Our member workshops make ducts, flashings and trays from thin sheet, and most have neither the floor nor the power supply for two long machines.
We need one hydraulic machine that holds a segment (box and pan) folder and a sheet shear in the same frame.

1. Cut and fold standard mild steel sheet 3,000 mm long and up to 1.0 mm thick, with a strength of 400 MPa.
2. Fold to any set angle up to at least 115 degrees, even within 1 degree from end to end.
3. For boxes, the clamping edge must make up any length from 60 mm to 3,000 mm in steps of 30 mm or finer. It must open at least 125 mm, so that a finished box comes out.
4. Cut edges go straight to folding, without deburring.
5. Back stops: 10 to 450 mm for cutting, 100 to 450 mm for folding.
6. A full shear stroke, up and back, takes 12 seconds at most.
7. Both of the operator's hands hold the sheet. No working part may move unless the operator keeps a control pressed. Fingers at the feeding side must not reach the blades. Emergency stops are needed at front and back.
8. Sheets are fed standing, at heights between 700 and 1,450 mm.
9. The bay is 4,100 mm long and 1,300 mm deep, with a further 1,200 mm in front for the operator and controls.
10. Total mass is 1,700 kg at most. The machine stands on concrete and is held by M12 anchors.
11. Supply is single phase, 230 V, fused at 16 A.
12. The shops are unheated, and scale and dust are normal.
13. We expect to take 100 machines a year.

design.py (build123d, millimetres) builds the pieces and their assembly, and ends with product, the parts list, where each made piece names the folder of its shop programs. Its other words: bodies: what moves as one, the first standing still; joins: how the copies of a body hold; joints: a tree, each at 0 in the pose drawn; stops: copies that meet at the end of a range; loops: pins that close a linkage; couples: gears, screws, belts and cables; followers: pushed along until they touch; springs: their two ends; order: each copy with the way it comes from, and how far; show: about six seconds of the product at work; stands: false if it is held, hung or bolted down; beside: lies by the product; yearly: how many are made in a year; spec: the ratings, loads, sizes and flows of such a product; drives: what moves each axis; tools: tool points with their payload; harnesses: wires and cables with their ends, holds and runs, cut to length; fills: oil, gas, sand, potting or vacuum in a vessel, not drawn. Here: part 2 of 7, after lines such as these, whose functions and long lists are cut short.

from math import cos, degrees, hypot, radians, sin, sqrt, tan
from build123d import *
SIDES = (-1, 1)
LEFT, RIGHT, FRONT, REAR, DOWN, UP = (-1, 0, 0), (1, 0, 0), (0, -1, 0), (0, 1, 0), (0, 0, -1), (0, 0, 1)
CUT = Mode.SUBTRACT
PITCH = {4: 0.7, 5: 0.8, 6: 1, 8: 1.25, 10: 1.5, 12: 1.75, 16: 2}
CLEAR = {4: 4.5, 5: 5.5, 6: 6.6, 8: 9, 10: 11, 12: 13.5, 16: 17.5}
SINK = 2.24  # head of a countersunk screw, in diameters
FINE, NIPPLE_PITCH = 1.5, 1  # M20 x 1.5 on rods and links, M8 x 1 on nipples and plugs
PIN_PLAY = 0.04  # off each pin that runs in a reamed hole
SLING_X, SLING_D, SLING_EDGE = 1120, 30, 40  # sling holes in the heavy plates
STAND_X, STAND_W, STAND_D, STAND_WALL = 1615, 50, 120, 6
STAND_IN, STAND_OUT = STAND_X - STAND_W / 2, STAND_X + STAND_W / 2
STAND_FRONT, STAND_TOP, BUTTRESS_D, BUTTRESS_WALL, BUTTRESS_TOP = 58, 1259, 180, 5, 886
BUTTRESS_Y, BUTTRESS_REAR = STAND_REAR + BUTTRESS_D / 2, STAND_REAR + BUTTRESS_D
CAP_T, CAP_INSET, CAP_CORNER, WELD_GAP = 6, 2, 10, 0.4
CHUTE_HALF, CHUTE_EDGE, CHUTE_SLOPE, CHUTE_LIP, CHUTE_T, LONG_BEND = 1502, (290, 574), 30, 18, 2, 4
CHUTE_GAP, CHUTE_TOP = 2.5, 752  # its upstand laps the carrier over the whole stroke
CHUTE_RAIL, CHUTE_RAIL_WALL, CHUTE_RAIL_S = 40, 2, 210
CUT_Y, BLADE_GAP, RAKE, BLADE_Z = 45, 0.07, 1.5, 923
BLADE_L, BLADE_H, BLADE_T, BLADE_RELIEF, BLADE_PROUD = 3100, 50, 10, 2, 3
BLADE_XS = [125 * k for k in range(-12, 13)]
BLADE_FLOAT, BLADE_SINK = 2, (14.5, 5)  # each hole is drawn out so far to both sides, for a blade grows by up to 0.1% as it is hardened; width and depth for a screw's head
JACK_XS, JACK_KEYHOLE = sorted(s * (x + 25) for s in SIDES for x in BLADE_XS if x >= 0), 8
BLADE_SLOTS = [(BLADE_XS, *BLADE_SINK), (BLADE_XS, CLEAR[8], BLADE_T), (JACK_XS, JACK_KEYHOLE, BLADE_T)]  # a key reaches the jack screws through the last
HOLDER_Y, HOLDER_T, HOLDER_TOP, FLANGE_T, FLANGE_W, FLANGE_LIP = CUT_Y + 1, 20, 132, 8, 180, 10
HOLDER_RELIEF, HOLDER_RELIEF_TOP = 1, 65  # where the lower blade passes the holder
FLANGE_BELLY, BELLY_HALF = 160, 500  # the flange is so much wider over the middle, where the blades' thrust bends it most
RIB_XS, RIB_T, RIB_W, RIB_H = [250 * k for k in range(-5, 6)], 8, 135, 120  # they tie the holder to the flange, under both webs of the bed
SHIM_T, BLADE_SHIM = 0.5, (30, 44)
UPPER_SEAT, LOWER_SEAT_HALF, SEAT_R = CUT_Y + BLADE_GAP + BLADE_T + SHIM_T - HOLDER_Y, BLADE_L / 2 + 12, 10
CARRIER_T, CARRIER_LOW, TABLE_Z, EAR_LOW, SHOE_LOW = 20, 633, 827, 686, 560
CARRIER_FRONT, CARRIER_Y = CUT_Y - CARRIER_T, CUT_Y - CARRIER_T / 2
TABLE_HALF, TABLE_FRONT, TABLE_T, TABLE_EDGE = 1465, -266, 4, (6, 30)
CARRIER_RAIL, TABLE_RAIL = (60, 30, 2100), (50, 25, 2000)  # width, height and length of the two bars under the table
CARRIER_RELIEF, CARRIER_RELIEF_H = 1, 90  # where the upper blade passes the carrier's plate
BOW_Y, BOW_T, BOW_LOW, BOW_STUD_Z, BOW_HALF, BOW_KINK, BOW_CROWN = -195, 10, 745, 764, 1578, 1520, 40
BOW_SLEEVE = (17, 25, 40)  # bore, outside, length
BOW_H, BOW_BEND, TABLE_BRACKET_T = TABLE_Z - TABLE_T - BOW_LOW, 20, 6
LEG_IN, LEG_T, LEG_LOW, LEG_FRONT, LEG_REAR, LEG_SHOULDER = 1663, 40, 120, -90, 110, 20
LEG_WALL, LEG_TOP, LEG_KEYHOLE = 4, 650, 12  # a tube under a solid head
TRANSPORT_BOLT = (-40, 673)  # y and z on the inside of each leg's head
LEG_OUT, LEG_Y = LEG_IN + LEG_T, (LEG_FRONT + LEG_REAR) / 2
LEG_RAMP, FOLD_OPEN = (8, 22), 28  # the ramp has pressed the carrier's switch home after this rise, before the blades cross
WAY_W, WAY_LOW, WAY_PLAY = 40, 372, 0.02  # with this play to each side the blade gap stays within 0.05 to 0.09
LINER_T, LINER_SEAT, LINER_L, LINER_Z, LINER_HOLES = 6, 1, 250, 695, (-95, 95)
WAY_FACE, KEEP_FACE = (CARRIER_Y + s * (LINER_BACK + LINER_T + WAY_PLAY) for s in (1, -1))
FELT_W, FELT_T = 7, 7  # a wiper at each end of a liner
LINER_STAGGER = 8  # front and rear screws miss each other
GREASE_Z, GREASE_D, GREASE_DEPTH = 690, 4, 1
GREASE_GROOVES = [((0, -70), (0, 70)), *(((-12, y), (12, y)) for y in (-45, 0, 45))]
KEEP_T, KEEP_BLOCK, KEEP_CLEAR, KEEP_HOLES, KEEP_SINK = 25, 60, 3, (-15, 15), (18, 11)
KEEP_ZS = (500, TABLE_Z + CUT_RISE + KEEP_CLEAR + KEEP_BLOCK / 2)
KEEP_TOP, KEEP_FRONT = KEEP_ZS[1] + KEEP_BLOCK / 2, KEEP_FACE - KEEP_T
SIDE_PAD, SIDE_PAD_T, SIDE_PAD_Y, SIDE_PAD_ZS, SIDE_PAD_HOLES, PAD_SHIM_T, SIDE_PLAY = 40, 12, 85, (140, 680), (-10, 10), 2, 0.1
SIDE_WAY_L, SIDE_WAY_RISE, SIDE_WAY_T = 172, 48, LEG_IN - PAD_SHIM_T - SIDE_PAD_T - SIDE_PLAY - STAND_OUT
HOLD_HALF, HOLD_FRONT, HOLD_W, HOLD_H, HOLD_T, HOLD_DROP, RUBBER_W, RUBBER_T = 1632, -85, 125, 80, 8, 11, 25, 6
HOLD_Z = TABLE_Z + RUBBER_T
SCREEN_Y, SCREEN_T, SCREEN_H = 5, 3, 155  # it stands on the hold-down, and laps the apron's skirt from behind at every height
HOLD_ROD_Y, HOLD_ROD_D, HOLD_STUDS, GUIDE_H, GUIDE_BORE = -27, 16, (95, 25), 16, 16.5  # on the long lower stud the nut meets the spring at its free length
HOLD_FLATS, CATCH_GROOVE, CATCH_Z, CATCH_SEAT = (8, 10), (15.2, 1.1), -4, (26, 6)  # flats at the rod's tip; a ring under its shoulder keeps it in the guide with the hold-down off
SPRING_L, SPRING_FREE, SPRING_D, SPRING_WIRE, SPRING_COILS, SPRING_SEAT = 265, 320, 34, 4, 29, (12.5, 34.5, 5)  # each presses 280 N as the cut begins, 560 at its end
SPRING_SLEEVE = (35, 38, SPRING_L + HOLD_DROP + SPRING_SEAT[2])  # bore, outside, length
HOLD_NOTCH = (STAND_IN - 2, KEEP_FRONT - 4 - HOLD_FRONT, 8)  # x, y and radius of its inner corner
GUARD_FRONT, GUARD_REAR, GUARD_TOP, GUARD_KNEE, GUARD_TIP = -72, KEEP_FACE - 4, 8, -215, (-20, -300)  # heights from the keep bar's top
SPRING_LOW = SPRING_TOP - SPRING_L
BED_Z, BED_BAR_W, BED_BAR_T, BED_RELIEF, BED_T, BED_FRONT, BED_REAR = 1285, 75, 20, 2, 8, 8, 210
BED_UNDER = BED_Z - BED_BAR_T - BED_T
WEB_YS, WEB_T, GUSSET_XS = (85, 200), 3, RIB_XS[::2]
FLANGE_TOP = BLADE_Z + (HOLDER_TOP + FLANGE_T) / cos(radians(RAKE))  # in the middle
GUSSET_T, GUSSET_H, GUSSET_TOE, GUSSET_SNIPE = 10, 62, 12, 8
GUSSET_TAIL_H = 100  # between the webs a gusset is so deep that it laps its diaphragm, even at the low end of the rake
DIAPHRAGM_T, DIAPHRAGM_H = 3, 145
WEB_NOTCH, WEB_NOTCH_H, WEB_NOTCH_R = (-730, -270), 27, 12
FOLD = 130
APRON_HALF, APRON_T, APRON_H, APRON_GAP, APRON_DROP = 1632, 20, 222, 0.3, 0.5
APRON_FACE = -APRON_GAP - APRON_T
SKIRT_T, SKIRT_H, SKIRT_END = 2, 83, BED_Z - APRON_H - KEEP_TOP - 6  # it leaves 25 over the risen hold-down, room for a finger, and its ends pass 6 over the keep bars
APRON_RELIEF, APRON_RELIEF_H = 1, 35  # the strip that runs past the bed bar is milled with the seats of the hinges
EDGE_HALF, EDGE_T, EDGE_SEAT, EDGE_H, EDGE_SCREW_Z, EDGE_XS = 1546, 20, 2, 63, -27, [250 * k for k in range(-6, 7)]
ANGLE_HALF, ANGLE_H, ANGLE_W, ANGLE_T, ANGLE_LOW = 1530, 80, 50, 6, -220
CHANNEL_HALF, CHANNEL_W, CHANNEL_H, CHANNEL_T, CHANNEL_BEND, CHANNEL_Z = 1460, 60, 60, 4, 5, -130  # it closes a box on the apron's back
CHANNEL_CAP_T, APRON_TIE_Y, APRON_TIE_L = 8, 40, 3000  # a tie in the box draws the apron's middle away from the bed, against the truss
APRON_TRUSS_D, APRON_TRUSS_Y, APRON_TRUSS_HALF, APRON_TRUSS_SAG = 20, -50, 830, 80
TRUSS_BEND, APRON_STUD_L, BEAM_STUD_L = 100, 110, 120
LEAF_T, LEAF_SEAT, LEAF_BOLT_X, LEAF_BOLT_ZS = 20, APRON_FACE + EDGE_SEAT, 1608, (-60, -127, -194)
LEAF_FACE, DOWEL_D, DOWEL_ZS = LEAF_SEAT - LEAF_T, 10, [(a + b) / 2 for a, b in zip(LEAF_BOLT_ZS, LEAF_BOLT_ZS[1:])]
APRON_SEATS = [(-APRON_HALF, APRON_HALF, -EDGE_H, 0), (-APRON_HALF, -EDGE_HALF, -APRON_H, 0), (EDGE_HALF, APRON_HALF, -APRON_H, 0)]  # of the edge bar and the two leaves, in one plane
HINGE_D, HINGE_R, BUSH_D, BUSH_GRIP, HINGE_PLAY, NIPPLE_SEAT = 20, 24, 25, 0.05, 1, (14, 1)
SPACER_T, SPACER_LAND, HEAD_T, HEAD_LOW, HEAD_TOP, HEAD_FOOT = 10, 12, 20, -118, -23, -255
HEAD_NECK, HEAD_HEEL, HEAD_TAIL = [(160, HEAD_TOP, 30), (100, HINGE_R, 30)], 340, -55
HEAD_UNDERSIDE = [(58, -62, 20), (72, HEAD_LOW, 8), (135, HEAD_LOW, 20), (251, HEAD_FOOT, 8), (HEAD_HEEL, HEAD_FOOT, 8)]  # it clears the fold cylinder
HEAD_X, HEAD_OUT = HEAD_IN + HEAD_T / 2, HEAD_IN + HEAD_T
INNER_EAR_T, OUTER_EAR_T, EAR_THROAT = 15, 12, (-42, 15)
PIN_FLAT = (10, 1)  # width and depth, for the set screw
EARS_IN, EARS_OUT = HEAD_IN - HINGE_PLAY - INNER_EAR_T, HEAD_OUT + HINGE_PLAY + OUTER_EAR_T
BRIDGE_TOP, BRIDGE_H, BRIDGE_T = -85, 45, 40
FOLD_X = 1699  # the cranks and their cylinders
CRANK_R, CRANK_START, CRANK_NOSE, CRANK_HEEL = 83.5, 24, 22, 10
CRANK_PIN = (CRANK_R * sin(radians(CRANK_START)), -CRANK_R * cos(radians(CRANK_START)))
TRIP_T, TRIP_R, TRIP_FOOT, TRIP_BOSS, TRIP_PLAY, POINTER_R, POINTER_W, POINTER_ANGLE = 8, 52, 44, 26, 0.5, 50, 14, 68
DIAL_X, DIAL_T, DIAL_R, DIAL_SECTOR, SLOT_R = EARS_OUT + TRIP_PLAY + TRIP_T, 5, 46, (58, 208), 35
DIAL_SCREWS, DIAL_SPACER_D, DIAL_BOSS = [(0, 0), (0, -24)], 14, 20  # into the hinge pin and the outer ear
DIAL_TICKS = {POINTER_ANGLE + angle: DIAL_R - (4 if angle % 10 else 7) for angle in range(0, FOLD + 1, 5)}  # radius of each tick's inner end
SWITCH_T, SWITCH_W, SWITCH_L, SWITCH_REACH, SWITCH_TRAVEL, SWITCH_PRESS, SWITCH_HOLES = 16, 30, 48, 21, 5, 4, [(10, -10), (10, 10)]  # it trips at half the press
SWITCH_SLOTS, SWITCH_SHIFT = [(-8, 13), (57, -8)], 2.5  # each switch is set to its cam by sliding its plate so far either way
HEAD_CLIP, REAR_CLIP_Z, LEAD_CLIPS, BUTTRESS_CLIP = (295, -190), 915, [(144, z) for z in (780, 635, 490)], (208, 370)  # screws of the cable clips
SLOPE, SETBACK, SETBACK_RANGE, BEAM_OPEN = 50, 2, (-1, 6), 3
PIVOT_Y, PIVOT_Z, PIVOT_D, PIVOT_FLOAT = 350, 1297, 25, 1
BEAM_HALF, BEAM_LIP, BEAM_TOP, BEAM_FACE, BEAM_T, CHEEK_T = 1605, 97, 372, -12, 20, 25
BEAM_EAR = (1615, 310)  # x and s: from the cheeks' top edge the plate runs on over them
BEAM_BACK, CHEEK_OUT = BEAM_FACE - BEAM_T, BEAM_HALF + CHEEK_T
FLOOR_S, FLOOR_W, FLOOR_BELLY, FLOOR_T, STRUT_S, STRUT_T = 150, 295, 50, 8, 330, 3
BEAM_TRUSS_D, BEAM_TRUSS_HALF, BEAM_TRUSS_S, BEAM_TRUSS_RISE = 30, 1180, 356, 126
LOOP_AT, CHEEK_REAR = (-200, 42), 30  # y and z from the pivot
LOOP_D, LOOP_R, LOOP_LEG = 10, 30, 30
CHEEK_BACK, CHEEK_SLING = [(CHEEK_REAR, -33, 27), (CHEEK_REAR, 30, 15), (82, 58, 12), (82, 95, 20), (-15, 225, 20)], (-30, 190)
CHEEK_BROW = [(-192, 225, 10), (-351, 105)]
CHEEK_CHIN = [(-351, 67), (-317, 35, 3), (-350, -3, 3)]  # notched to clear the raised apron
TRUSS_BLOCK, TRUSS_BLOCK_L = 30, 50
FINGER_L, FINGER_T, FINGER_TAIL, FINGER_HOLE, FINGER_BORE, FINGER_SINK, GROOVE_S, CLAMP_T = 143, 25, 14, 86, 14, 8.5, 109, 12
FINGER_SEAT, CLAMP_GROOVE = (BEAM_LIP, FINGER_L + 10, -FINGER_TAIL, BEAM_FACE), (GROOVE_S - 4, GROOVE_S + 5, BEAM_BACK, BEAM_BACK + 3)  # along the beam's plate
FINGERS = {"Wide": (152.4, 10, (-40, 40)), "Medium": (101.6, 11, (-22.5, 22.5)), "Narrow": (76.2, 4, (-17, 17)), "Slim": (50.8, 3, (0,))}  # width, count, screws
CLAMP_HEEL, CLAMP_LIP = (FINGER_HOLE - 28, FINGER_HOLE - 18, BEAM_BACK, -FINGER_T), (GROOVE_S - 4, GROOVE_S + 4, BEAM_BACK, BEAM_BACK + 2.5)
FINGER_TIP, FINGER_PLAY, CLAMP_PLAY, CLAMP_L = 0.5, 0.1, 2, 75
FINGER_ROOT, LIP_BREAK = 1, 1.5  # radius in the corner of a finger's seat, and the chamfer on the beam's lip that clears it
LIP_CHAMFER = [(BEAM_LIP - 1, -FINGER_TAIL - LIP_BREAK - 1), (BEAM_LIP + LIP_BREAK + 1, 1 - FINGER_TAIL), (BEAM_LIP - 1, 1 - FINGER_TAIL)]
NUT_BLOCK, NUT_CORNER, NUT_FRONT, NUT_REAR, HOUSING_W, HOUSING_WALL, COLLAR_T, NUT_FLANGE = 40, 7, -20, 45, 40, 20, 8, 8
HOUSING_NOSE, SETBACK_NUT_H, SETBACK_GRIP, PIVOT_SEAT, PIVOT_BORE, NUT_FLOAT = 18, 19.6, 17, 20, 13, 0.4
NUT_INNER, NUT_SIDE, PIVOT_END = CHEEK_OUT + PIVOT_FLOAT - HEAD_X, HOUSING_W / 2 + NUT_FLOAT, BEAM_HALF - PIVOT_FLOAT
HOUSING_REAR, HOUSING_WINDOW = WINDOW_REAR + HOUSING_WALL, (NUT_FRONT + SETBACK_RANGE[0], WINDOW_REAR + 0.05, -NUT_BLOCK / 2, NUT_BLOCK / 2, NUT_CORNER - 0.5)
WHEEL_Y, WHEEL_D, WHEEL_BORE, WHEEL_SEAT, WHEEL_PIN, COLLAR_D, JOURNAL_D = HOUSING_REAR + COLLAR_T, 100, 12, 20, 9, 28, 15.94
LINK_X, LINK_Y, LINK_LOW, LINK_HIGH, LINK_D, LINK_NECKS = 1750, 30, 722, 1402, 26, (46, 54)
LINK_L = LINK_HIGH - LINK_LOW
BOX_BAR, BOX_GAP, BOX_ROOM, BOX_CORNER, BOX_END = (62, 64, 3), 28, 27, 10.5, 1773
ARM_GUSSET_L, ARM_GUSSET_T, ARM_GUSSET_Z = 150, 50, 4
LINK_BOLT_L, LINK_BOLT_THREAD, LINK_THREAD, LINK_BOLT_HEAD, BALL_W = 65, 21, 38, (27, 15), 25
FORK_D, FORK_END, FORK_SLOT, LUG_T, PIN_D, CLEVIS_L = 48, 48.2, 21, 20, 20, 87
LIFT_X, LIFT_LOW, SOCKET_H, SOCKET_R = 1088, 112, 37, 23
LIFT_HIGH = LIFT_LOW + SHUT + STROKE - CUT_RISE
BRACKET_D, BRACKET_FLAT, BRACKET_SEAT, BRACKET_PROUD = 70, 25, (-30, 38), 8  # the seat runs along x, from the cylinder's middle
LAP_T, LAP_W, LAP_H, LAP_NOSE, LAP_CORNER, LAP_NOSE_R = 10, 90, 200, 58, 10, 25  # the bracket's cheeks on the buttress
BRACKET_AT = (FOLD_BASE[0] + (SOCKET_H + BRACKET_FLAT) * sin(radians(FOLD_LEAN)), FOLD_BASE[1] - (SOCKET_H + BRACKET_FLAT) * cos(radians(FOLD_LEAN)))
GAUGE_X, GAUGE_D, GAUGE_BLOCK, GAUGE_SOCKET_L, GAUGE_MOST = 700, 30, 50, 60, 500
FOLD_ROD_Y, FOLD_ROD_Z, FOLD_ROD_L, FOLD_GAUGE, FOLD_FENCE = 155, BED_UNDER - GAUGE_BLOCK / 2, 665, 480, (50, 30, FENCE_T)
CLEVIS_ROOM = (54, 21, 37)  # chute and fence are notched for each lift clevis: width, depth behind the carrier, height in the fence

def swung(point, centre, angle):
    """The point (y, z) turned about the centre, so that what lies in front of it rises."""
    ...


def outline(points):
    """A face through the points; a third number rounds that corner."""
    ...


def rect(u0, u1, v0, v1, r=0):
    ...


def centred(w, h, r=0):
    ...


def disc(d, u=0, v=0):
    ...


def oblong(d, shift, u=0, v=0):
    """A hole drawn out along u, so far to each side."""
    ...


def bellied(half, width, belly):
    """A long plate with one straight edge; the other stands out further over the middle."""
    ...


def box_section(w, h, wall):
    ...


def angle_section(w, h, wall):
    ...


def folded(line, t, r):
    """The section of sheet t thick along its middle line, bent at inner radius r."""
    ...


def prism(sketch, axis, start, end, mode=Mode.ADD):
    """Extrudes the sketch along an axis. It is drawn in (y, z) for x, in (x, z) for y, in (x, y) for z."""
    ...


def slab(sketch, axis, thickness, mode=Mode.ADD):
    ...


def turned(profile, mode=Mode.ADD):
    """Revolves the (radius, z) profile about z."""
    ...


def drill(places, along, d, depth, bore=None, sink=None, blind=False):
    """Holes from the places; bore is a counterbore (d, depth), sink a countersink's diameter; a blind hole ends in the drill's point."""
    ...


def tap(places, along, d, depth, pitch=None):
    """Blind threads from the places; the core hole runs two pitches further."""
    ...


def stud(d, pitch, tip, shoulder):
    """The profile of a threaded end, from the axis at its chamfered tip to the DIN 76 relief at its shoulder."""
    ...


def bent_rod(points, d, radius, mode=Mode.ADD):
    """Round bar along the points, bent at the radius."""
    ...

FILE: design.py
def make_bracket_cheek():
    """From the bracket's middle; one lies on each face of a buttress."""
    with BuildPart() as p:
        rear = BUTTRESS_REAR - BRACKET_AT[0]
        half = [(LAP_NOSE, LAP_NOSE, LAP_NOSE_R), (rear, LAP_H / 2, LAP_CORNER), (rear - LAP_W, LAP_H / 2, LAP_CORNER)]
        slab(outline(half + [(y, -z, corner) for y, z, corner in half[::-1]]), "x", LAP_T)
        drill([(-LAP_T / 2, 0, 0)], RIGHT, BRACKET_D + WELD_GAP, LAP_T)
    return p.part


def make_cylinder_bracket():
    """A stub through two cheeks behind the buttress, with a flat for the socket."""
    with BuildPart() as p:
        r, inner, outer = BRACKET_D / 2, STAND_IN - LAP_T - BRACKET_PROUD - FOLD_X, BRACKET_SEAT[1]
        turned([(0, inner), (r, inner), (r, outer - 2), (r - 2, outer), (0, outer)])
        prism(rect(BRACKET_FLAT, r, -r, r), "z", *BRACKET_SEAT, CUT)
    return p.part


def make_slideway():
    with BuildPart() as p:
        prism(rect(-WAY_W / 2, WAY_W / 2, 0, STAND_FRONT - WAY_FACE), "z", 0, KEEP_TOP - WAY_LOW)
        drill([(0, 0, z + k - WAY_LOW) for z in KEEP_ZS for k in KEEP_HOLES], REAR, 10, STAND_FRONT - WAY_FACE)
    return p.part


def keep_spacer(thickness):
    with BuildPart() as p:
        prism(centred(WAY_W, KEEP_BLOCK), "y", 0, thickness)
        drill([(0, 0, z) for z in KEEP_HOLES], REAR, CLEAR[10], thickness)
    return p.part


def make_keep_block():
    """Spaces the keep bar from the slideway."""
    return keep_spacer(WAY_FACE - KEEP_FACE - SHIM_T)


def make_keep_shim():
    """Sets the slide's play; a thinner one takes up the liners' wear."""
    return keep_spacer(SHIM_T)


def make_side_way():
    with BuildPart() as p:
        slab(rect(-SIDE_PAD / 2, SIDE_PAD / 2, 0, SIDE_WAY_T), "x", SIDE_WAY_L)
    return p.part


def make_blade_holder():
    """Drawn along the raked blade, from the middle of its row of screws; it ends on the round corners of the stands."""
    corner = 2 * STAND_WALL
    end = STAND_IN + corner - sqrt(corner**2 - (STAND_FRONT + corner - HOLDER_Y - HOLDER_T) ** 2)
    with BuildPart() as p:
        half, lean, low = end / cos(radians(RAKE)), tan(radians(RAKE)), BLADE_PROUD - BLADE_H / 2
        prism(outline([(s * half + z * lean, z) for s, z in ((-1, low), (1, low), (1, HOLDER_TOP), (-1, HOLDER_TOP))]), "y", 0, HOLDER_T)
        prism(rect(-half - 5, half + 5, low, BLADE_H / 2), "y", 0, UPPER_SEAT, CUT)  # blade seat
        prism(rect(-half - 5, half + 5, low, HOLDER_RELIEF_TOP), "y", 0, HOLDER_RELIEF, CUT)
        drill([(x, 0, 0) for x in BLADE_XS], REAR, 8, HOLDER_T)
        drill([(x, 0, 0) for x in JACK_XS], REAR, 12, HOLDER_T)  # jack screws push the blade out to set its gap
        tap([(s * SLING_X, HOLDER_T, HOLDER_TOP - SLING_EDGE) for s in SIDES], FRONT, 10, 13)  # for swivel eyes
    return p.part


def make_holder_flange():
    with BuildPart() as p:
        prism(bellied(STAND_IN / cos(radians(RAKE)) - FLANGE_T / 2 * tan(radians(RAKE)), FLANGE_W, FLANGE_BELLY), "z", 0, FLANGE_T)
        drill([(s * SLING_X, FLANGE_W + SLING_D, 0) for s in SIDES], UP, SLING_D, FLANGE_T)
    return p.part


def make_holder_rib():
    """From the corner between holder and flange; it ends above the blade's screws."""
    with BuildPart() as p:
        slab(outline([(0, -GUSSET_SNIPE), (0, -RIB_H), (GUSSET_TOE, -RIB_H), (RIB_W, -GUSSET_TOE), (RIB_W, 0), (GUSSET_SNIPE, 0)]), "x", RIB_T)
    return p.part


def raked_web():
    """Two webs stand on the raked flange and carry the level bed; the four plates make a box."""
    with BuildPart() as p:
        low, rise = FLANGE_TOP - BED_UNDER, STAND_IN * tan(radians(RAKE))
        prism(outline([(-STAND_IN, low - rise), (STAND_IN, low + rise), (STAND_IN, 0), (-STAND_IN, 0)]), "y", 0, WEB_T)
        prism(Pos(0, low) * Rot(0, 0, RAKE) * rect(*WEB_NOTCH, -WEB_NOTCH_H, WEB_NOTCH_H, WEB_NOTCH_R), "y", 0, WEB_T, CUT)
    return p.part


def make_bed_web():
    """The bed's gussets pass through its upper edge."""
    web = raked_web()
    with BuildPart() as p:
        add(web)
        for x in GUSSET_XS:
            prism(Pos(x, 0) * centred(GUSSET_T + 2 * WELD_GAP, 2 * GUSSET_H), "y", 0, WEB_T, CUT)
    return p.part


def make_rear_web():
    """The fold gauge's sockets pass through its upper edge."""
    web = raked_web()
    with BuildPart() as p:
        add(web)
        for s in SIDES:
            prism(Pos(s * GAUGE_X, 0) * centred(GAUGE_BLOCK + 2 * WELD_GAP, 2 * GAUGE_BLOCK), "y", 0, WEB_T, CUT)
    return p.part


def make_bed_diaphragm():
    """Stands on the flange between the webs and keeps the box square."""
    width, snipe = WEB_YS[1] - WEB_YS[0] - WEB_T, GUSSET_SNIPE
    with BuildPart() as p:
        slab(outline([(snipe, 0), (width - snipe, 0), (width, snipe), (width, DIAPHRAGM_H), (0, DIAPHRAGM_H), (0, snipe)]), "x", DIAPHRAGM_T)
    return p.part


def make_bed_gusset():
    """Carries the bed's overhang; its tail runs through the front web to the rear one, so that both take the clamp in their own planes."""
    with BuildPart() as p:
        reach, rear = WEB_YS[0] - GUSSET_TOE, WEB_YS[1] - WEB_YS[0]
        tail = [(WEB_T, -GUSSET_H), (WEB_T, -GUSSET_TAIL_H), (rear, -GUSSET_TAIL_H), (rear, 0)]
        slab(outline([(-reach, 0), (-reach, -GUSSET_TOE), (-GUSSET_TOE, -GUSSET_H), *tail]), "x", GUSSET_T)
    return p.part


def make_bed_plate():
    with BuildPart() as p:
        slab(rect(BED_FRONT, BED_REAR, 0, BED_T), "x", 2 * STAND_IN)
        drill([(s * SLING_X, BED_REAR - SLING_EDGE, 0) for s in SIDES], UP, SLING_D, BED_T)
        drill([(s * GAUGE_X, FOLD_ROD_Y + GAUGE_SOCKET_L / 2, 0) for s in SIDES], UP, CLEAR[12], BED_T)  # over the set screws of the gauge rods
    return p.part


def make_bed_bar():
    with BuildPart() as p:
        slab(outline([(BED_RELIEF, -BED_BAR_T), (BED_BAR_W, -BED_BAR_T), (BED_BAR_W, 0), (APRON_GAP, 0)]), "x", 2 * STAND_IN)
    return p.part


def make_head_spacer():
    """Laps the stand and the head plate, and spreads the hinge's and the pivot's loads along the stand."""
    with BuildPart() as p:
        slab(rect(STAND_FRONT + SPACER_LAND, HEAD_HEEL - SPACER_LAND, HEAD_FOOT + SPACER_LAND, HEAD_TOP, LAP_CORNER), "x", SPACER_T)
    return p.part


def make_head_plate():
    """Carries the apron's hinge at its nose and the setback housing on its tail."""
    with BuildPart() as p:
        r, tail = HINGE_R, PIVOT_Y + HOUSING_REAR
        nose = [(-r, r, r), (-r, -r * tan(radians(30)), r)]
        slab(outline([*HEAD_UNDERSIDE, (tail, HEAD_TAIL, 8), (tail, HEAD_TOP), *HEAD_NECK, *nose]), "x", HEAD_T)
        drill([(-HEAD_T / 2, 0, 0)], RIGHT, BUSH_D, HEAD_T)
        drill([(0, 0, r)], DOWN, 8, r, bore=NIPPLE_SEAT)  # M8 x 1 grease nipple
        drill([(-HEAD_T / 2, *HEAD_CLIP), *((-HEAD_T / 2, TRIP_R + SWITCH_REACH + y, z) for y, z in SWITCH_SLOTS)], RIGHT, 5, HEAD_T)
    return p.part


def make_hinge_bush():
    """In the head plates, the cranks and the cylinder sockets. Drawn free; its bore closes to size as it is pressed in."""
    with BuildPart() as p:
        r, bore, half = (BUSH_D + BUSH_GRIP) / 2, (HINGE_D + BUSH_GRIP) / 2, HEAD_T / 2
        turned([(bore, -half), (r - 0.5, -half), (r, 1 - half), (r, half - 1), (r - 0.5, half), (bore, half)])
        drill([(0, 0, 0)], RIGHT, 3, BUSH_D)  # grease hole
    return p.part


def make_setback_housing():
    with BuildPart() as p:
        half, front = PIVOT_Z - BED_Z - HEAD_TOP, HOUSING_WINDOW[0]
        slab(outline([(front - HOUSING_NOSE, -half), (HOUSING_REAR, -half), (HOUSING_REAR, half, 6), (front - HOUSING_NOSE, half, 6)]), "x", HOUSING_W)
        slab(rect(*HOUSING_WINDOW), "x", HOUSING_W, CUT)
        drill([(0, HOUSING_REAR, 0)], FRONT, 16, HOUSING_WALL, sink=17)
    return p.part


def make_chute():
    """Offcuts slide down it to the rear; from its rear edge."""
    carrier, (width, depth, _) = CUT_Y - CHUTE_EDGE[0], CLEVIS_ROOM
    with BuildPart() as p:
        front, top = carrier + CHUTE_GAP + CHUTE_T / 2, CHUTE_TOP - CHUTE_EDGE[1]
        slab(folded([(front, top), (front, -front * tan(radians(CHUTE_SLOPE))), (0, 0), (0, -CHUTE_LIP)], CHUTE_T, LONG_BEND), "x", 2 * CHUTE_HALF)
        notch = Rot(0, 0, -CHUTE_SLOPE) * rect(2 * front, (carrier + depth) / cos(radians(CHUTE_SLOPE)), -top, top)
        for s in SIDES:
            prism(notch, "x", s * LIFT_X - width / 2, s * LIFT_X + width / 2, CUT)
    return p.part


def make_chute_rail():
    with BuildPart() as p:
        slab(box_section(CHUTE_RAIL, CHUTE_RAIL, CHUTE_RAIL_WALL), "x", 2 * STAND_IN)
    return p.part


# ---------------------------------------------------------------- shear


def make_blade():
    """Two cutting edges on the face y = 0; turned end for end when one is dull."""
    with BuildPart() as p:
        relief = BLADE_T * tan(radians(BLADE_RELIEF))  # behind each edge
        slab(outline([(0, -BLADE_H / 2), (BLADE_T, relief - BLADE_H / 2), (BLADE_T, BLADE_H / 2 - relief), (0, BLADE_H / 2)]), "x", BLADE_L)
        for xs, width, depth in BLADE_SLOTS:
            prism(Sketch([oblong(width, BLADE_FLOAT, x) for x in xs]), "y", 0, depth, CUT)
    return p.part


def make_blade_shim():
    """One lies behind each screw of the upper blade; a thinner one opens the gap there, a thicker one closes it."""
    with BuildPart() as p:
        prism(centred(*BLADE_SHIM), "y", -SHIM_T, 0)
        drill([(0, 0, 0)], FRONT, CLEAR[8], SHIM_T)
    return p.part


def make_carrier_plate():
    """From the middle of its top edge, on the front face."""
    with BuildPart() as p:
        end = [(STAND_IN, CARRIER_LOW, 6), (STAND_IN, SHOE_LOW, 3), (STAND_OUT, SHOE_LOW, 3), (STAND_OUT, EAR_LOW, 6), (LEG_OUT, EAR_LOW, 0), (LEG_OUT, TABLE_Z, 0)]
        prism(outline([(s * x, z - TABLE_Z, r) for s in (1, -1) for x, z, r in end[::s]]), "y", 0, CARRIER_T)
        prism(rect(-LOWER_SEAT_HALF, LOWER_SEAT_HALF, -BLADE_H, 20, SEAT_R), "y", CARRIER_T - BLADE_T, CARRIER_T, CUT)  # blade seat
        prism(rect(-LOWER_SEAT_HALF, LOWER_SEAT_HALF, -CARRIER_RELIEF_H, 20, SEAT_R), "y", CARRIER_T - CARRIER_RELIEF, CARRIER_T, CUT)
        for s in SIDES:  # liner seats in both faces, and a way for the grease from one to the other
            for y in (0, CARRIER_T - LINER_SEAT):
                prism(rect(s * STAND_IN, s * STAND_OUT, y, y + LINER_SEAT), "z", SHOE_LOW - TABLE_Z, 0, CUT)
            drill([(s * STAND_X, 0, LINER_Z - TABLE_Z)], REAR, GREASE_D, CARRIER_T)
        drill([(x, 0, -BLADE_H / 2) for x in BLADE_XS], REAR, 8, CARRIER_T)
        drill([(s * LIFT_X, 0, LIFT_HIGH - TABLE_Z) for s in SIDES], REAR, PIN_D, CARRIER_T)
        drill([(s * STAND_X + k * LINER_STAGGER, 0, LINER_Z + z - TABLE_Z) for s in SIDES for k in SIDES for z in LINER_HOLES], REAR, 6, CARRIER_T)
        drill([(0, 0, BOW_STUD_Z - TABLE_Z)], REAR, 16, CARRIER_T)
    return p.part


def make_carrier_rail():
    """Backs the lower blade between the cylinders, so that the blade gap opens less under the cut."""
    width, height, length = CARRIER_RAIL
    with BuildPart() as p:
        slab(rect(-width, 0, -height, 0), "x", length)
        drill([(x, 0, TABLE_T - BLADE_H / 2) for x in BLADE_XS if abs(x) < length / 2], FRONT, CLEAR[10], 8, blind=True)  # room for the blade screws and their tap
    return p.part


def make_carrier_leg():
    """Hangs outside the stand; its pads guide the carrier sideways, while the beam and its links keep it level. Its ends are alike, so that it serves left and right."""
    length = LEG_TOP - LEG_LOW
    with BuildPart() as p:
        slab(box_section(LEG_T, LEG_REAR - LEG_FRONT, LEG_WALL), "z", length)
        screws = [(LEG_T / 2, SIDE_PAD_Y - LEG_Y, s * (length / 2 + LEG_LOW - SIDE_PAD_ZS[0] + k)) for s in SIDES for k in SIDE_PAD_HOLES]
        drill(screws, LEFT, CLEAR[6], LEG_T, bore=(LEG_KEYHOLE, LEG_WALL))  # the screws' heads pass the outer wall
    return p.part


def make_leg_head():
    """Joins the leg to the carrier's plate and the link box; the right one's rear edge is the cam of the carrier's switch."""
    with BuildPart() as p:
        ramp = [(LEG_REAR, TABLE_Z - LEG_RAMP[1], 0), (LEG_REAR - LEG_RAMP[0], TABLE_Z, 0)]
        corners = [(LEG_FRONT, LEG_TOP, 0), (LEG_REAR, LEG_TOP, 0), *ramp, (CUT_Y, TABLE_Z, 0), (CUT_Y, EAR_LOW, 0), (LEG_FRONT, EAR_LOW, LEG_SHOULDER)]
        slab(outline([(y, z - LEG_TOP, r) for y, z, r in corners]), "x", LEG_T)
        drill([(-LEG_T / 2, SIDE_PAD_Y, SIDE_PAD_ZS[1] + k - LEG_TOP) for k in SIDE_PAD_HOLES], RIGHT, CLEAR[6], LEG_T)
        drill([(-LEG_T / 2, TRANSPORT_BOLT[0], TRANSPORT_BOLT[1] - LEG_TOP)], RIGHT, 12, LEG_T)  # the carrier is lashed down by this bolt for shipping
        tap([(0, (CUT_Y + LEG_REAR) / 2, TABLE_Z - LEG_TOP)], DOWN, 10, 18)  # for an eye bolt
    return p.part


def make_slide_liner():
    with BuildPart() as p:
        prism(centred(WAY_W, LINER_L), "z", 0, LINER_T)
        drill([(LINER_STAGGER, y, LINER_T) for y in LINER_HOLES], DOWN, CLEAR[6], LINER_T, sink=6 * SINK + 1)
        r = GREASE_D / 2
        for (x0, y0), (x1, y1) in GREASE_GROOVES:
            prism(rect(x0 - r, x1 + r, y0 - r, y1 + r, r), "z", LINER_T - GREASE_DEPTH, LINER_T, CUT)
        drill([(0, 0, 0)], UP, GREASE_D - 1, LINER_T)
    return p.part


def make_slide_wiper():
    """Oiled felt, drawn free; it keeps scale out of the slide."""
    with BuildPart() as p:
        prism(centred(WAY_W, FELT_W), "z", 0, FELT_T)
    return p.part


def make_side_pad():
    """Screwed on from outside the leg; with its screws out, it and its shim slide out to the rear."""
    with BuildPart() as p:
        prism(centred(SIDE_PAD, SIDE_PAD), "z", 0, SIDE_PAD_T)
        drill([(x, 0, SIDE_PAD_T) for x in SIDE_PAD_HOLES], DOWN, 6, SIDE_PAD_T)
    return p.part


def make_pad_shim():
    """Sets a side pad to its way; its thickness is chosen on the machine."""
    with BuildPart() as p:
        prism(centred(SIDE_PAD, SIDE_PAD), "z", 0, PAD_SHIM_T)
        drill([(x, 0, 0) for x in SIDE_PAD_HOLES], UP, CLEAR[6], PAD_SHIM_T)
    return p.part


def make_carrier_brace():
    """The deflection compensator: a bow that carries the table, and whose stud sets the blade gap at mid-length."""
    with BuildPart() as p:
        half = [(BOW_HALF, -BOW_T / 2), (BOW_KINK, -BOW_T / 2), (BOW_CROWN, BOW_Y - CARRIER_FRONT)]
        prism(folded([(-x, y) for x, y in half] + half[::-1], BOW_T, BOW_BEND), "z", 0, BOW_H)
    return p.part


def make_brace_sleeve():
    """Takes the stud's end; the nut pushes the bow out through it."""
    return ring(*BOW_SLEEVE)


def make_shear_table():
    with BuildPart() as p:
        slab(rect(TABLE_FRONT - CARRIER_FRONT, 0, -TABLE_T, 0), "x", 2 * TABLE_HALF)
    return p.part


def make_table_edge():
    with BuildPart() as p:
        slab(rect(-TABLE_EDGE[0], 0, -TABLE_EDGE[1], 0), "x", 2 * TABLE_HALF)
    return p.part


def make_table_rail():
    """Lies behind the table's edge; with the table and the carrier's rail it makes a girder against the thrust that parts the blades."""
    width, height, length = TABLE_RAIL
    with BuildPart() as p:
        slab(rect(0, width, -height, 0), "x", length)
    return p.part


def make_table_bracket():
    """Props an end of the table on the carrier's brace; z = 0 is the table's underside."""
    with BuildPart() as p:
        lean = (CARRIER_FRONT - BOW_T / 2 - BOW_Y) / (BOW_KINK - BOW_CROWN)
        root = CARRIER_FRONT - BOW_T / 2 * (1 + hypot(1, lean)) - (BOW_KINK - TABLE_HALF + TABLE_BRACKET_T) * lean
        slab(outline([(TABLE_FRONT, 0), (TABLE_FRONT, TABLE_T - TABLE_EDGE[1]), (root, -BOW_H), (root, 0)]), "x", TABLE_BRACKET_T)
    return p.part


def make_keep_bar():
    with BuildPart() as p:
        prism(rect(-WAY_W / 2, WAY_W / 2, 0, KEEP_T), "z", -KEEP_BLOCK / 2, KEEP_TOP - KEEP_ZS[0])
        drill([(0, 0, z + k - KEEP_ZS[0]) for z in KEEP_ZS for k in KEEP_HOLES], REAR, CLEAR[10], KEEP_T, bore=KEEP_SINK)
        z = GREASE_Z - KEEP_ZS[0]
        for s in SIDES:  # M8 x 1 for a nipple on the inner side and a plug on the outer
            drill([(s * WAY_W / 2, KEEP_T / 2, z)], (-s, 0, 0), 8 - NIPPLE_PITCH, WAY_W / 2, bore=(8, 10))
        drill([(0, KEEP_T, z)], FRONT, GREASE_D, KEEP_T / 2)
    return p.part


def make_rod_guide():
    with BuildPart() as p:
        prism(Pos(0, KEEP_FRONT - HOLD_ROD_Y - WAY_W / 2) * centred(WAY_W, WAY_W), "z", -GUIDE_H, 0)
        drill([(0, 0, 0)], DOWN, GUIDE_BORE, GUIDE_H, bore=CATCH_SEAT)
    return p.part


def make_spring_sleeve():
    """Covers the hold-down's spring."""
    return ring(*SPRING_SLEEVE)


def make_seat_washer():
    """Carries the spring, and guides the rod's lower end in the sleeve."""
    return ring(*SPRING_SEAT)


def make_end_guard():
    """Covers the end of the hold-down."""
    with BuildPart() as p:
        slab(outline([(GUARD_FRONT, GUARD_KNEE, 8), GUARD_TIP, (GUARD_REAR, GUARD_TIP[1]), (GUARD_REAR, GUARD_TOP), (GUARD_FRONT, GUARD_TOP, 12)]), "x", CAP_T)
    return p.part


def make_hold_down():
    with BuildPart() as p:
        slab(angle_section(HOLD_W, HOLD_H, HOLD_T), "x", 2 * HOLD_HALF)
        x, y, r = HOLD_NOTCH
        for s in SIDES:  # notches round the keep bars
            prism(rect(s * x, s * (HOLD_HALF + 20), y, HOLD_W + 20, r), "z", 0, HOLD_T, CUT)
        drill([(s * STAND_X, HOLD_ROD_Y - HOLD_FRONT, 0) for s in SIDES], UP, CLEAR[12], HOLD_T)
    return p.part


def make_hold_down_screen():
    """Keeps a hand that reaches over the hold-down's upright from the blades."""
    with BuildPart() as p:
        slab(rect(0, SCREEN_T, 0, SCREEN_H), "x", 2 * STAND_IN)
    return p.part


def make_hold_down_strip():
    with BuildPart() as p:
        slab(rect(-RUBBER_W, 0, 0, RUBBER_T), "x", BLADE_L)
    return p.part


def make_hold_down_rod():
    """M12 at both ends; z = 0 is the shoulder under the hold-down."""
    with BuildPart() as p:
        r, low = HOLD_ROD_D / 2, SPRING_LOW - HOLD_Z
        tip, (root, width) = low - HOLD_STUDS[0], CATCH_GROOVE
        groove = [(r, CATCH_Z - width), (root / 2, CATCH_Z - width), (root / 2, CATCH_Z), (r, CATCH_Z)]
        turned([*stud(12, PITCH[12], tip, low), (r, low), *groove, (r, 0), *stud(12, PITCH[12], HOLD_STUDS[1], 0)[::-1]])
        for s in SIDES:
            slab(rect(s * HOLD_FLATS[0] / 2, s * r, tip, tip + HOLD_FLATS[1]), "y", HOLD_ROD_D, CUT)
    return p.part


def make_hold_down_spring():
    return ring(SPRING_D - 2 * SPRING_WIRE, SPRING_D, SPRING_L)


# ---------------------------------------------------------------- clamping beam and links


def make_beam_plate():
    with BuildPart() as p:
        end = [(BEAM_HALF, BEAM_LIP), (BEAM_HALF, BEAM_EAR[1]), BEAM_EAR, (BEAM_EAR[0], BEAM_TOP)]
        prism(outline([(k * x, s) for k in (1, -1) for x, s in end[::k]]), "z", BEAM_BACK, BEAM_FACE)
        for cut in (rect(*FINGER_SEAT), rect(*CLAMP_GROOVE), outline(LIP_CHAMFER)):
            slab(cut, "x", 2 * BEAM_HALF, CUT)
    return p.part


def make_beam_floor():
    with BuildPart() as p:
        prism(bellied(BEAM_HALF, FLOOR_W, FLOOR_BELLY), "z", -FLOOR_T, 0)
        drill([(s * SLING_X, FLOOR_W - SLING_EDGE, 0) for s in SIDES], DOWN, SLING_D, FLOOR_T)
    return p.part


def make_beam_brace():
    with BuildPart() as p:
        slab(rect(0, STRUT_T, -(STRUT_S - FLOOR_S) * tan(radians(SLOPE)), 0), "x", 2 * BEAM_HALF)
    return p.part

def make_beam_cheek():
    """From the pivot."""
    with BuildPart() as p:
        slab(outline([*CHEEK_BACK, *CHEEK_BROW, *CHEEK_CHIN]), "x", CHEEK_T)
        tips = Pos(*swung((SETBACK - PIVOT_Y, BED_Z - PIVOT_Z), (0, 0), BEAM_OPEN)) * Rot(0, 0, SLOPE - BEAM_OPEN)
        slab(tips * rect(BEAM_EAR[1], BEAM_TOP, BEAM_BACK, 0), "x", CHEEK_T, CUT)  # the plate's ear lies in this notch
        drill([(-CHEEK_T / 2, 0, 0)], RIGHT, PIVOT_D, CHEEK_T)
        drill([(-CHEEK_T / 2, *CHEEK_SLING)], RIGHT, SLING_D, CHEEK_T)
        drill([(0, CHEEK_REAR, 0)], FRONT, 8, CHEEK_REAR)  # M8 x 1 grease nipple
    return p.part


def make_hand_loop():
    """A U of round bar on the cheek, by which the slung beam is guided; it is no lifting point."""
    with BuildPart() as p:
        with BuildLine(Plane.XZ):
            Line((-LOOP_R, 0), (-LOOP_R, LOOP_LEG))
            CenterArc((0, LOOP_LEG), LOOP_R, 180, -180)
            Line((LOOP_R, LOOP_LEG), (LOOP_R, 0))
        sweep(disc(LOOP_D, -LOOP_R))
    return p.part


def make_beam_truss():
    with BuildPart() as p:
        bent_rod([(-BEAM_TRUSS_HALF, 0, 0), (0, BEAM_TRUSS_RISE, 0), (BEAM_TRUSS_HALF, 0, 0)], BEAM_TRUSS_D, TRUSS_BEND)
    return p.part


def make_truss_block():
    with BuildPart() as p:
        slab(rect(-TRUSS_BLOCK, 0, BEAM_TRUSS_D / 2 - TRUSS_BLOCK, BEAM_TRUSS_D / 2), "x", TRUSS_BLOCK_L)
        drill([(0, 0, 0)], FRONT, CLEAR[16], TRUSS_BLOCK)
    return p.part


def truss_stud(length):
    """M16, welded into the bend of a truss; its nut sets the crown."""
    with BuildPart() as p:
        turned([(0, 0), (8, 0), (8, length - 1.5), (6.5, length), (0, length)])
    return p.part


def make_beam_stud():
    return truss_stud(BEAM_STUD_L)


def finger(size):
    width, _, screws = FINGERS[size]
    with BuildPart() as p:
        sole = (FINGER_T / tan(radians(SLOPE)), -FINGER_T)
        slab(outline([(0, 0, FINGER_TIP), sole, (BEAM_LIP, -FINGER_T), (BEAM_LIP, -FINGER_TAIL, FINGER_ROOT), (FINGER_L, -FINGER_TAIL), (FINGER_L, 0)]), "x", width - FINGER_PLAY)
        drill([(x, FINGER_HOLE, 0) for x in screws], DOWN, CLEAR[8], FINGER_T, bore=(FINGER_BORE, FINGER_SINK))
    return p.part


def finger_clamp(size):
    """Its heel bears on the finger; its lip hooks into the beam's groove."""
    width, _, screws = FINGERS[size]
    with BuildPart() as p:
        for bar in ((CLAMP_HEEL[0], CLAMP_HEEL[0] + CLAMP_L, BEAM_BACK - CLAMP_T, BEAM_BACK), CLAMP_HEEL, CLAMP_LIP):
            slab(rect(*bar), "x", width - CLAMP_PLAY)
        drill([(x, FINGER_HOLE, BEAM_BACK) for x in screws], DOWN, 8, CLAMP_T)
    return p.part


def make_wide_finger():
    return finger("Wide")


def make_medium_finger():
    return finger("Medium")


def make_narrow_finger():
    return finger("Narrow")


def make_slim_finger():
    return finger("Slim")


def make_wide_clamp():
    return finger_clamp("Wide")


def make_medium_clamp():
    return finger_clamp("Medium")


def make_narrow_clamp():
    return finger_clamp("Narrow")


def make_slim_clamp():
    return finger_clamp("Slim")


def make_link_box():
    """Houses a rod end, whose middle is the origin; open toward -z."""
    with BuildPart() as p:
        prism(centred(*BOX_BAR), "x", LEG_OUT - LINK_X, BOX_END - LINK_X)
        prism(centred(BOX_GAP, 2 * BOX_ROOM, BOX_CORNER), "z", -BOX_BAR[1] / 2, BOX_ROOM, CUT)
        drill([(BOX_END - LINK_X, 0, 0)], LEFT, PIN_D, BOX_END - LEG_OUT)  # M20 x 1.5 at its far end
    return p.part


def make_link_arm():
    """Stands the upper link box off the beam's cheek."""
    with BuildPart() as p:
        slab(centred(*BOX_BAR), "x", LEG_OUT - CHEEK_OUT)
    return p.part


def make_arm_gusset():
    """A solid wedge behind each link arm, welded all round; it carries the arm's moment back to where the beam's plate meets the cheek."""
    with BuildPart() as p:
        reach = LEG_OUT - CHEEK_OUT
        slab(outline([(0, 0), (ARM_GUSSET_L, 0), (ARM_GUSSET_L, GUSSET_TOE), (0, reach)]), "x", ARM_GUSSET_T)
    return p.part


def make_link_rod():
    """A turnbuckle: M20 x 1.5, right hand below and left hand above."""
    with BuildPart() as p:
        length, r = LINK_L - sum(LINK_NECKS), LINK_D / 2
        turned([(0, 0), (r - 1, 0), (r, 1), (r, length - 1), (r - 1, length), (0, length)])
        tap([(0, 0, 0)], UP, 20, LINK_THREAD, FINE)
        tap([(0, 0, length)], DOWN, 20, LINK_THREAD, FINE)
        drill([(-r, 0, length / 2)], RIGHT, 8, LINK_D)  # for a tommy bar
    return p.part


def make_link_bolt():
    with BuildPart() as p:
        r, shoulder = (PIN_D - PIN_PLAY) / 2, LINK_BOLT_THREAD - LINK_BOLT_L
        turned([*stud(20, FINE, -LINK_BOLT_L, shoulder), (r, shoulder), (r, 0), (0, 0)])
        add(hex_head(*LINK_BOLT_HEAD))
    return p.part


def make_link_spacer():
    return ring(PIN_D + 0.2, LINK_D, (BOX_GAP - BALL_W) / 2)


def nut_flange():
    return rect(NUT_FRONT, NUT_REAR, -NUT_BLOCK / 2 - NUT_FLANGE, NUT_BLOCK / 2 + NUT_FLANGE, NUT_CORNER)


def make_nut_block():
    """Slides in the housing's window; its flange and the plate on its outer face keep it in, with play for the welded frame's scatter."""
    with BuildPart() as p:
        half = NUT_BLOCK / 2 - 0.05
        slab(rect(NUT_FRONT, NUT_REAR, -half, half, NUT_CORNER), "x", 2 * NUT_SIDE)
        prism(nut_flange(), "x", NUT_INNER, -NUT_SIDE)
        drill([(NUT_INNER, 0, 0)], RIGHT, CLEAR[12], NUT_SIDE - NUT_INNER, bore=(PIVOT_D, PIVOT_SEAT))
        tap([(0, NUT_REAR, 0)], FRONT, 16, 26)
    return p.part


def make_nut_block_plate():
    with BuildPart() as p:
        slab(nut_flange(), "x", NUT_FLANGE)
        drill([(-NUT_FLANGE / 2, 0, 0)], RIGHT, CLEAR[12], NUT_FLANGE)
    return p.part


def make_pivot_sleeve():
    """The beam rocks on it; the pivot bolt draws it into the nut block."""
    with BuildPart() as p:
        add(ring(PIVOT_BORE, PIVOT_D - PIN_PLAY, HEAD_X + NUT_INNER + PIVOT_SEAT - PIVOT_END))
        chamfer(p.edges().filter_by(GeomType.CIRCLE).group_by(SortBy.RADIUS)[-1], 1)
    return p.part


def make_setback_screw():
    """M16; z = 0 is the collar's face on the housing."""
    with BuildPart() as p:
        r, tip, end = WHEEL_BORE / 2 - 0.02, NUT_REAR - SETBACK_GRIP - HOUSING_REAR, COLLAR_T + WHEEL_SEAT
        shank = [(0, tip), (6.5, tip), (8, tip + 1.5), (8, -HOUSING_WALL), (JOURNAL_D / 2, -HOUSING_WALL), (JOURNAL_D / 2, 0)]
        turned([*shank, (COLLAR_D / 2, 0), (COLLAR_D / 2, COLLAR_T), (r, COLLAR_T), (r, end - 0.5), (r - 0.5, end), (0, end)])
        drill([(-8, 0, COLLAR_T + WHEEL_PIN)], RIGHT, 4, 16)
    return p.part


# ---------------------------------------------------------------- apron


def make_apron_plate():
    with BuildPart() as p:
        slab(rect(APRON_FACE, -APRON_GAP, -APRON_H, -APRON_DROP), "x", 2 * APRON_HALF)
        for seat in APRON_SEATS:
            prism(rect(*seat), "y", APRON_FACE, LEAF_SEAT, CUT)
        slab(rect(-APRON_GAP - APRON_RELIEF, 0, -APRON_RELIEF_H, 0), "x", 2 * APRON_HALF, CUT)
        drill([(x, APRON_FACE, EDGE_SCREW_Z) for x in EDGE_XS], REAR, 8, APRON_T)
        for zs, d in ((LEAF_BOLT_ZS, 12), (DOWEL_ZS, DOWEL_D)):
            drill([(s * LEAF_BOLT_X, APRON_FACE, z) for s in SIDES for z in zs], REAR, d, APRON_T)
    return p.part


def make_apron_skirt():
    """Hangs under the apron, in front of the hold-down's screen."""
    with BuildPart() as p:
        end = [(APRON_HALF, 0), (APRON_HALF, -SKIRT_END), (STAND_IN, -SKIRT_END), (STAND_IN, -SKIRT_H)]
        prism(outline([(s * x, z) for s in (1, -1) for x, z in end[::s]]), "y", -SKIRT_T, 0)
    return p.part


def make_apron_edge_bar():
    with BuildPart() as p:
        prism(rect(-EDGE_HALF, EDGE_HALF, -EDGE_H, -APRON_DROP), "y", 0, EDGE_T)
        drill([(x, 0, EDGE_SCREW_Z) for x in EDGE_XS], REAR, CLEAR[8], EDGE_T)
    return p.part


def make_apron_angle():
    with BuildPart() as p:
        slab(angle_section(ANGLE_W, ANGLE_H, ANGLE_T), "x", 2 * ANGLE_HALF)
        drill([(0, APRON_FACE - APRON_TRUSS_Y, 0)], UP, CLEAR[16], ANGLE_T)
    return p.part


def make_apron_channel():
    """Its toes stand on the apron's back."""
    back, half = CHANNEL_W - CHANNEL_T / 2, (CHANNEL_H - CHANNEL_T) / 2
    with BuildPart() as p:
        slab(folded([(0, half), (back, half), (back, -half), (0, -half)], CHANNEL_T, CHANNEL_BEND), "x", 2 * CHANNEL_HALF)
    return p.part


def make_channel_cap():
    """Closes an end of the channel, and takes the nut of the tie."""
    with BuildPart() as p:
        slab(rect(0, CHANNEL_W + CHANNEL_T, -CHANNEL_H / 2 - CHANNEL_T, CHANNEL_H / 2 + CHANNEL_T), "x", CHANNEL_CAP_T)
        drill([(-CHANNEL_CAP_T / 2, APRON_TIE_Y, 0)], RIGHT, CLEAR[12], CHANNEL_CAP_T)
    return p.part


def make_apron_truss():
    """Its ends are scarfed to lie under the angle."""
    with BuildPart() as p:
        bent_rod([(-APRON_TRUSS_HALF, 0, 0), (0, APRON_TRUSS_SAG, 0), (APRON_TRUSS_HALF, 0, 0)], APRON_TRUSS_D, TRUSS_BEND)
        slab(rect(-APRON_TRUSS_D, 0, -APRON_TRUSS_D, APRON_TRUSS_D), "x", 2 * APRON_HALF, CUT)
    return p.part


def make_truss_stud():
    return truss_stud(APRON_STUD_L)


def make_hinge_leaf():
    with BuildPart() as p:
        slab(rect(EDGE_HALF + 1 - LEAF_BOLT_X, EARS_IN - LEAF_BOLT_X, -APRON_H, -APRON_DROP), "y", LEAF_T)
        for zs, d in ((LEAF_BOLT_ZS, CLEAR[12]), (DOWEL_ZS, DOWEL_D)):
            drill([(0, -LEAF_T / 2, z) for z in zs], REAR, d, LEAF_T)
    return p.part


def ear_outline(low, rear):
    r = HINGE_R
    return outline([(LEAF_FACE, low), (rear, low), (rear, *EAR_THROAT), (r, -r * tan(radians(22.5)), r), (r, r, r), (LEAF_FACE, r, r)])


def make_inner_ear():
    with BuildPart() as p:
        slab(ear_outline(-APRON_H, LEAF_FACE + BRIDGE_T), "x", INNER_EAR_T)
        drill([(-INNER_EAR_T / 2, 0, 0)], RIGHT, HINGE_D, INNER_EAR_T)
        drill([(0, 0, HINGE_R)], DOWN, 6, HINGE_R)  # set screw
    return p.part


def make_outer_ear():
    with BuildPart() as p:
        slab(ear_outline(BRIDGE_TOP, LEAF_FACE + BRIDGE_T), "x", OUTER_EAR_T)
        drill([(-OUTER_EAR_T / 2, 0, 0)], RIGHT, HINGE_D, OUTER_EAR_T)
        drill([(-OUTER_EAR_T / 2, *DIAL_SCREWS[1])], RIGHT, 6, OUTER_EAR_T)
    return p.part


def make_hinge_bridge():
    with BuildPart() as p:
        prism(centred(BRIDGE_H, BRIDGE_T), "z", 0, FOLD_X - LUG_T / 2 - EARS_IN - INNER_EAR_T)
    return p.part


def make_apron_crank():
    with BuildPart() as p:
        (y, z), r, low = CRANK_PIN, CRANK_NOSE, BRIDGE_TOP - BRIDGE_H
        slab(outline([(LEAF_FACE, low), (CRANK_HEEL, low), (y + r, z - r * tan(radians(CRANK_START)), r), (y + r, z + r, r), (LEAF_FACE, z + r, 20)]), "x", LUG_T)
        drill([(-LUG_T / 2, y, z)], RIGHT, BUSH_D, LUG_T)
    return p.part


def make_hinge_pin():
    """z = 0 is its outer end, tapped for a puller or the dial's screw."""
    with BuildPart() as p:
        r, tip = (HINGE_D - PIN_PLAY) / 2, EARS_IN - EARS_OUT
        turned([(0, tip), (r - 1, tip), (r, tip + 1), (r, 0), (0, 0)])
        slab(Pos(HINGE_D / 2, tip + INNER_EAR_T / 2) * centred(2 * PIN_FLAT[1], PIN_FLAT[0]), "y", HINGE_D, CUT)
        tap([(0, 0, 0)], DOWN, 6, 14)
    return p.part


def make_dial_spacer():
    """Stands the dial off the hinge; the trip arm turns on the middle one."""
    return ring(CLEAR[6], DIAL_SPACER_D - 2 * PIN_PLAY, DIAL_X - EARS_OUT)


def make_angle_dial():
    """A protractor that turns with the apron; the trip arm is clamped to it through the slot."""
    start, end = DIAL_SECTOR
    slack = degrees((CLEAR[5] - 5) / 2 / SLOT_R)
    with BuildPart() as p:
        with BuildSketch() as plate:
            with BuildLine():
                rim = CenterArc((0, 0), DIAL_R, start, end - start)
                Polyline(rim @ 1, (0, 0), rim @ 0)
            make_face()
            add(rect(-DIAL_BOSS / 2, DIAL_BOSS / 2, DIAL_SCREWS[1][1] - DIAL_BOSS / 2, DIAL_BOSS / 2, DIAL_BOSS / 2))
            fillet(plate.vertices().sort_by_distance((0, 0, 0))[-2:], 3)
            SlotArc(Edge.make_circle(SLOT_R, start_angle=POINTER_ANGLE + slack, end_angle=POINTER_ANGLE + FOLD - slack), CLEAR[5], mode=CUT)
        extrude(amount=DIAL_T)
        drill([(x, y, DIAL_T) for x, y in DIAL_SCREWS], DOWN, CLEAR[6], DIAL_T, sink=6 * SINK)
        for angle, inner in DIAL_TICKS.items():
            prism(Rot(0, 0, angle) * rect(inner, DIAL_R - 1, -0.15, 0.15), "z", DIAL_T - 0.3, DIAL_T, CUT)
    return p.part
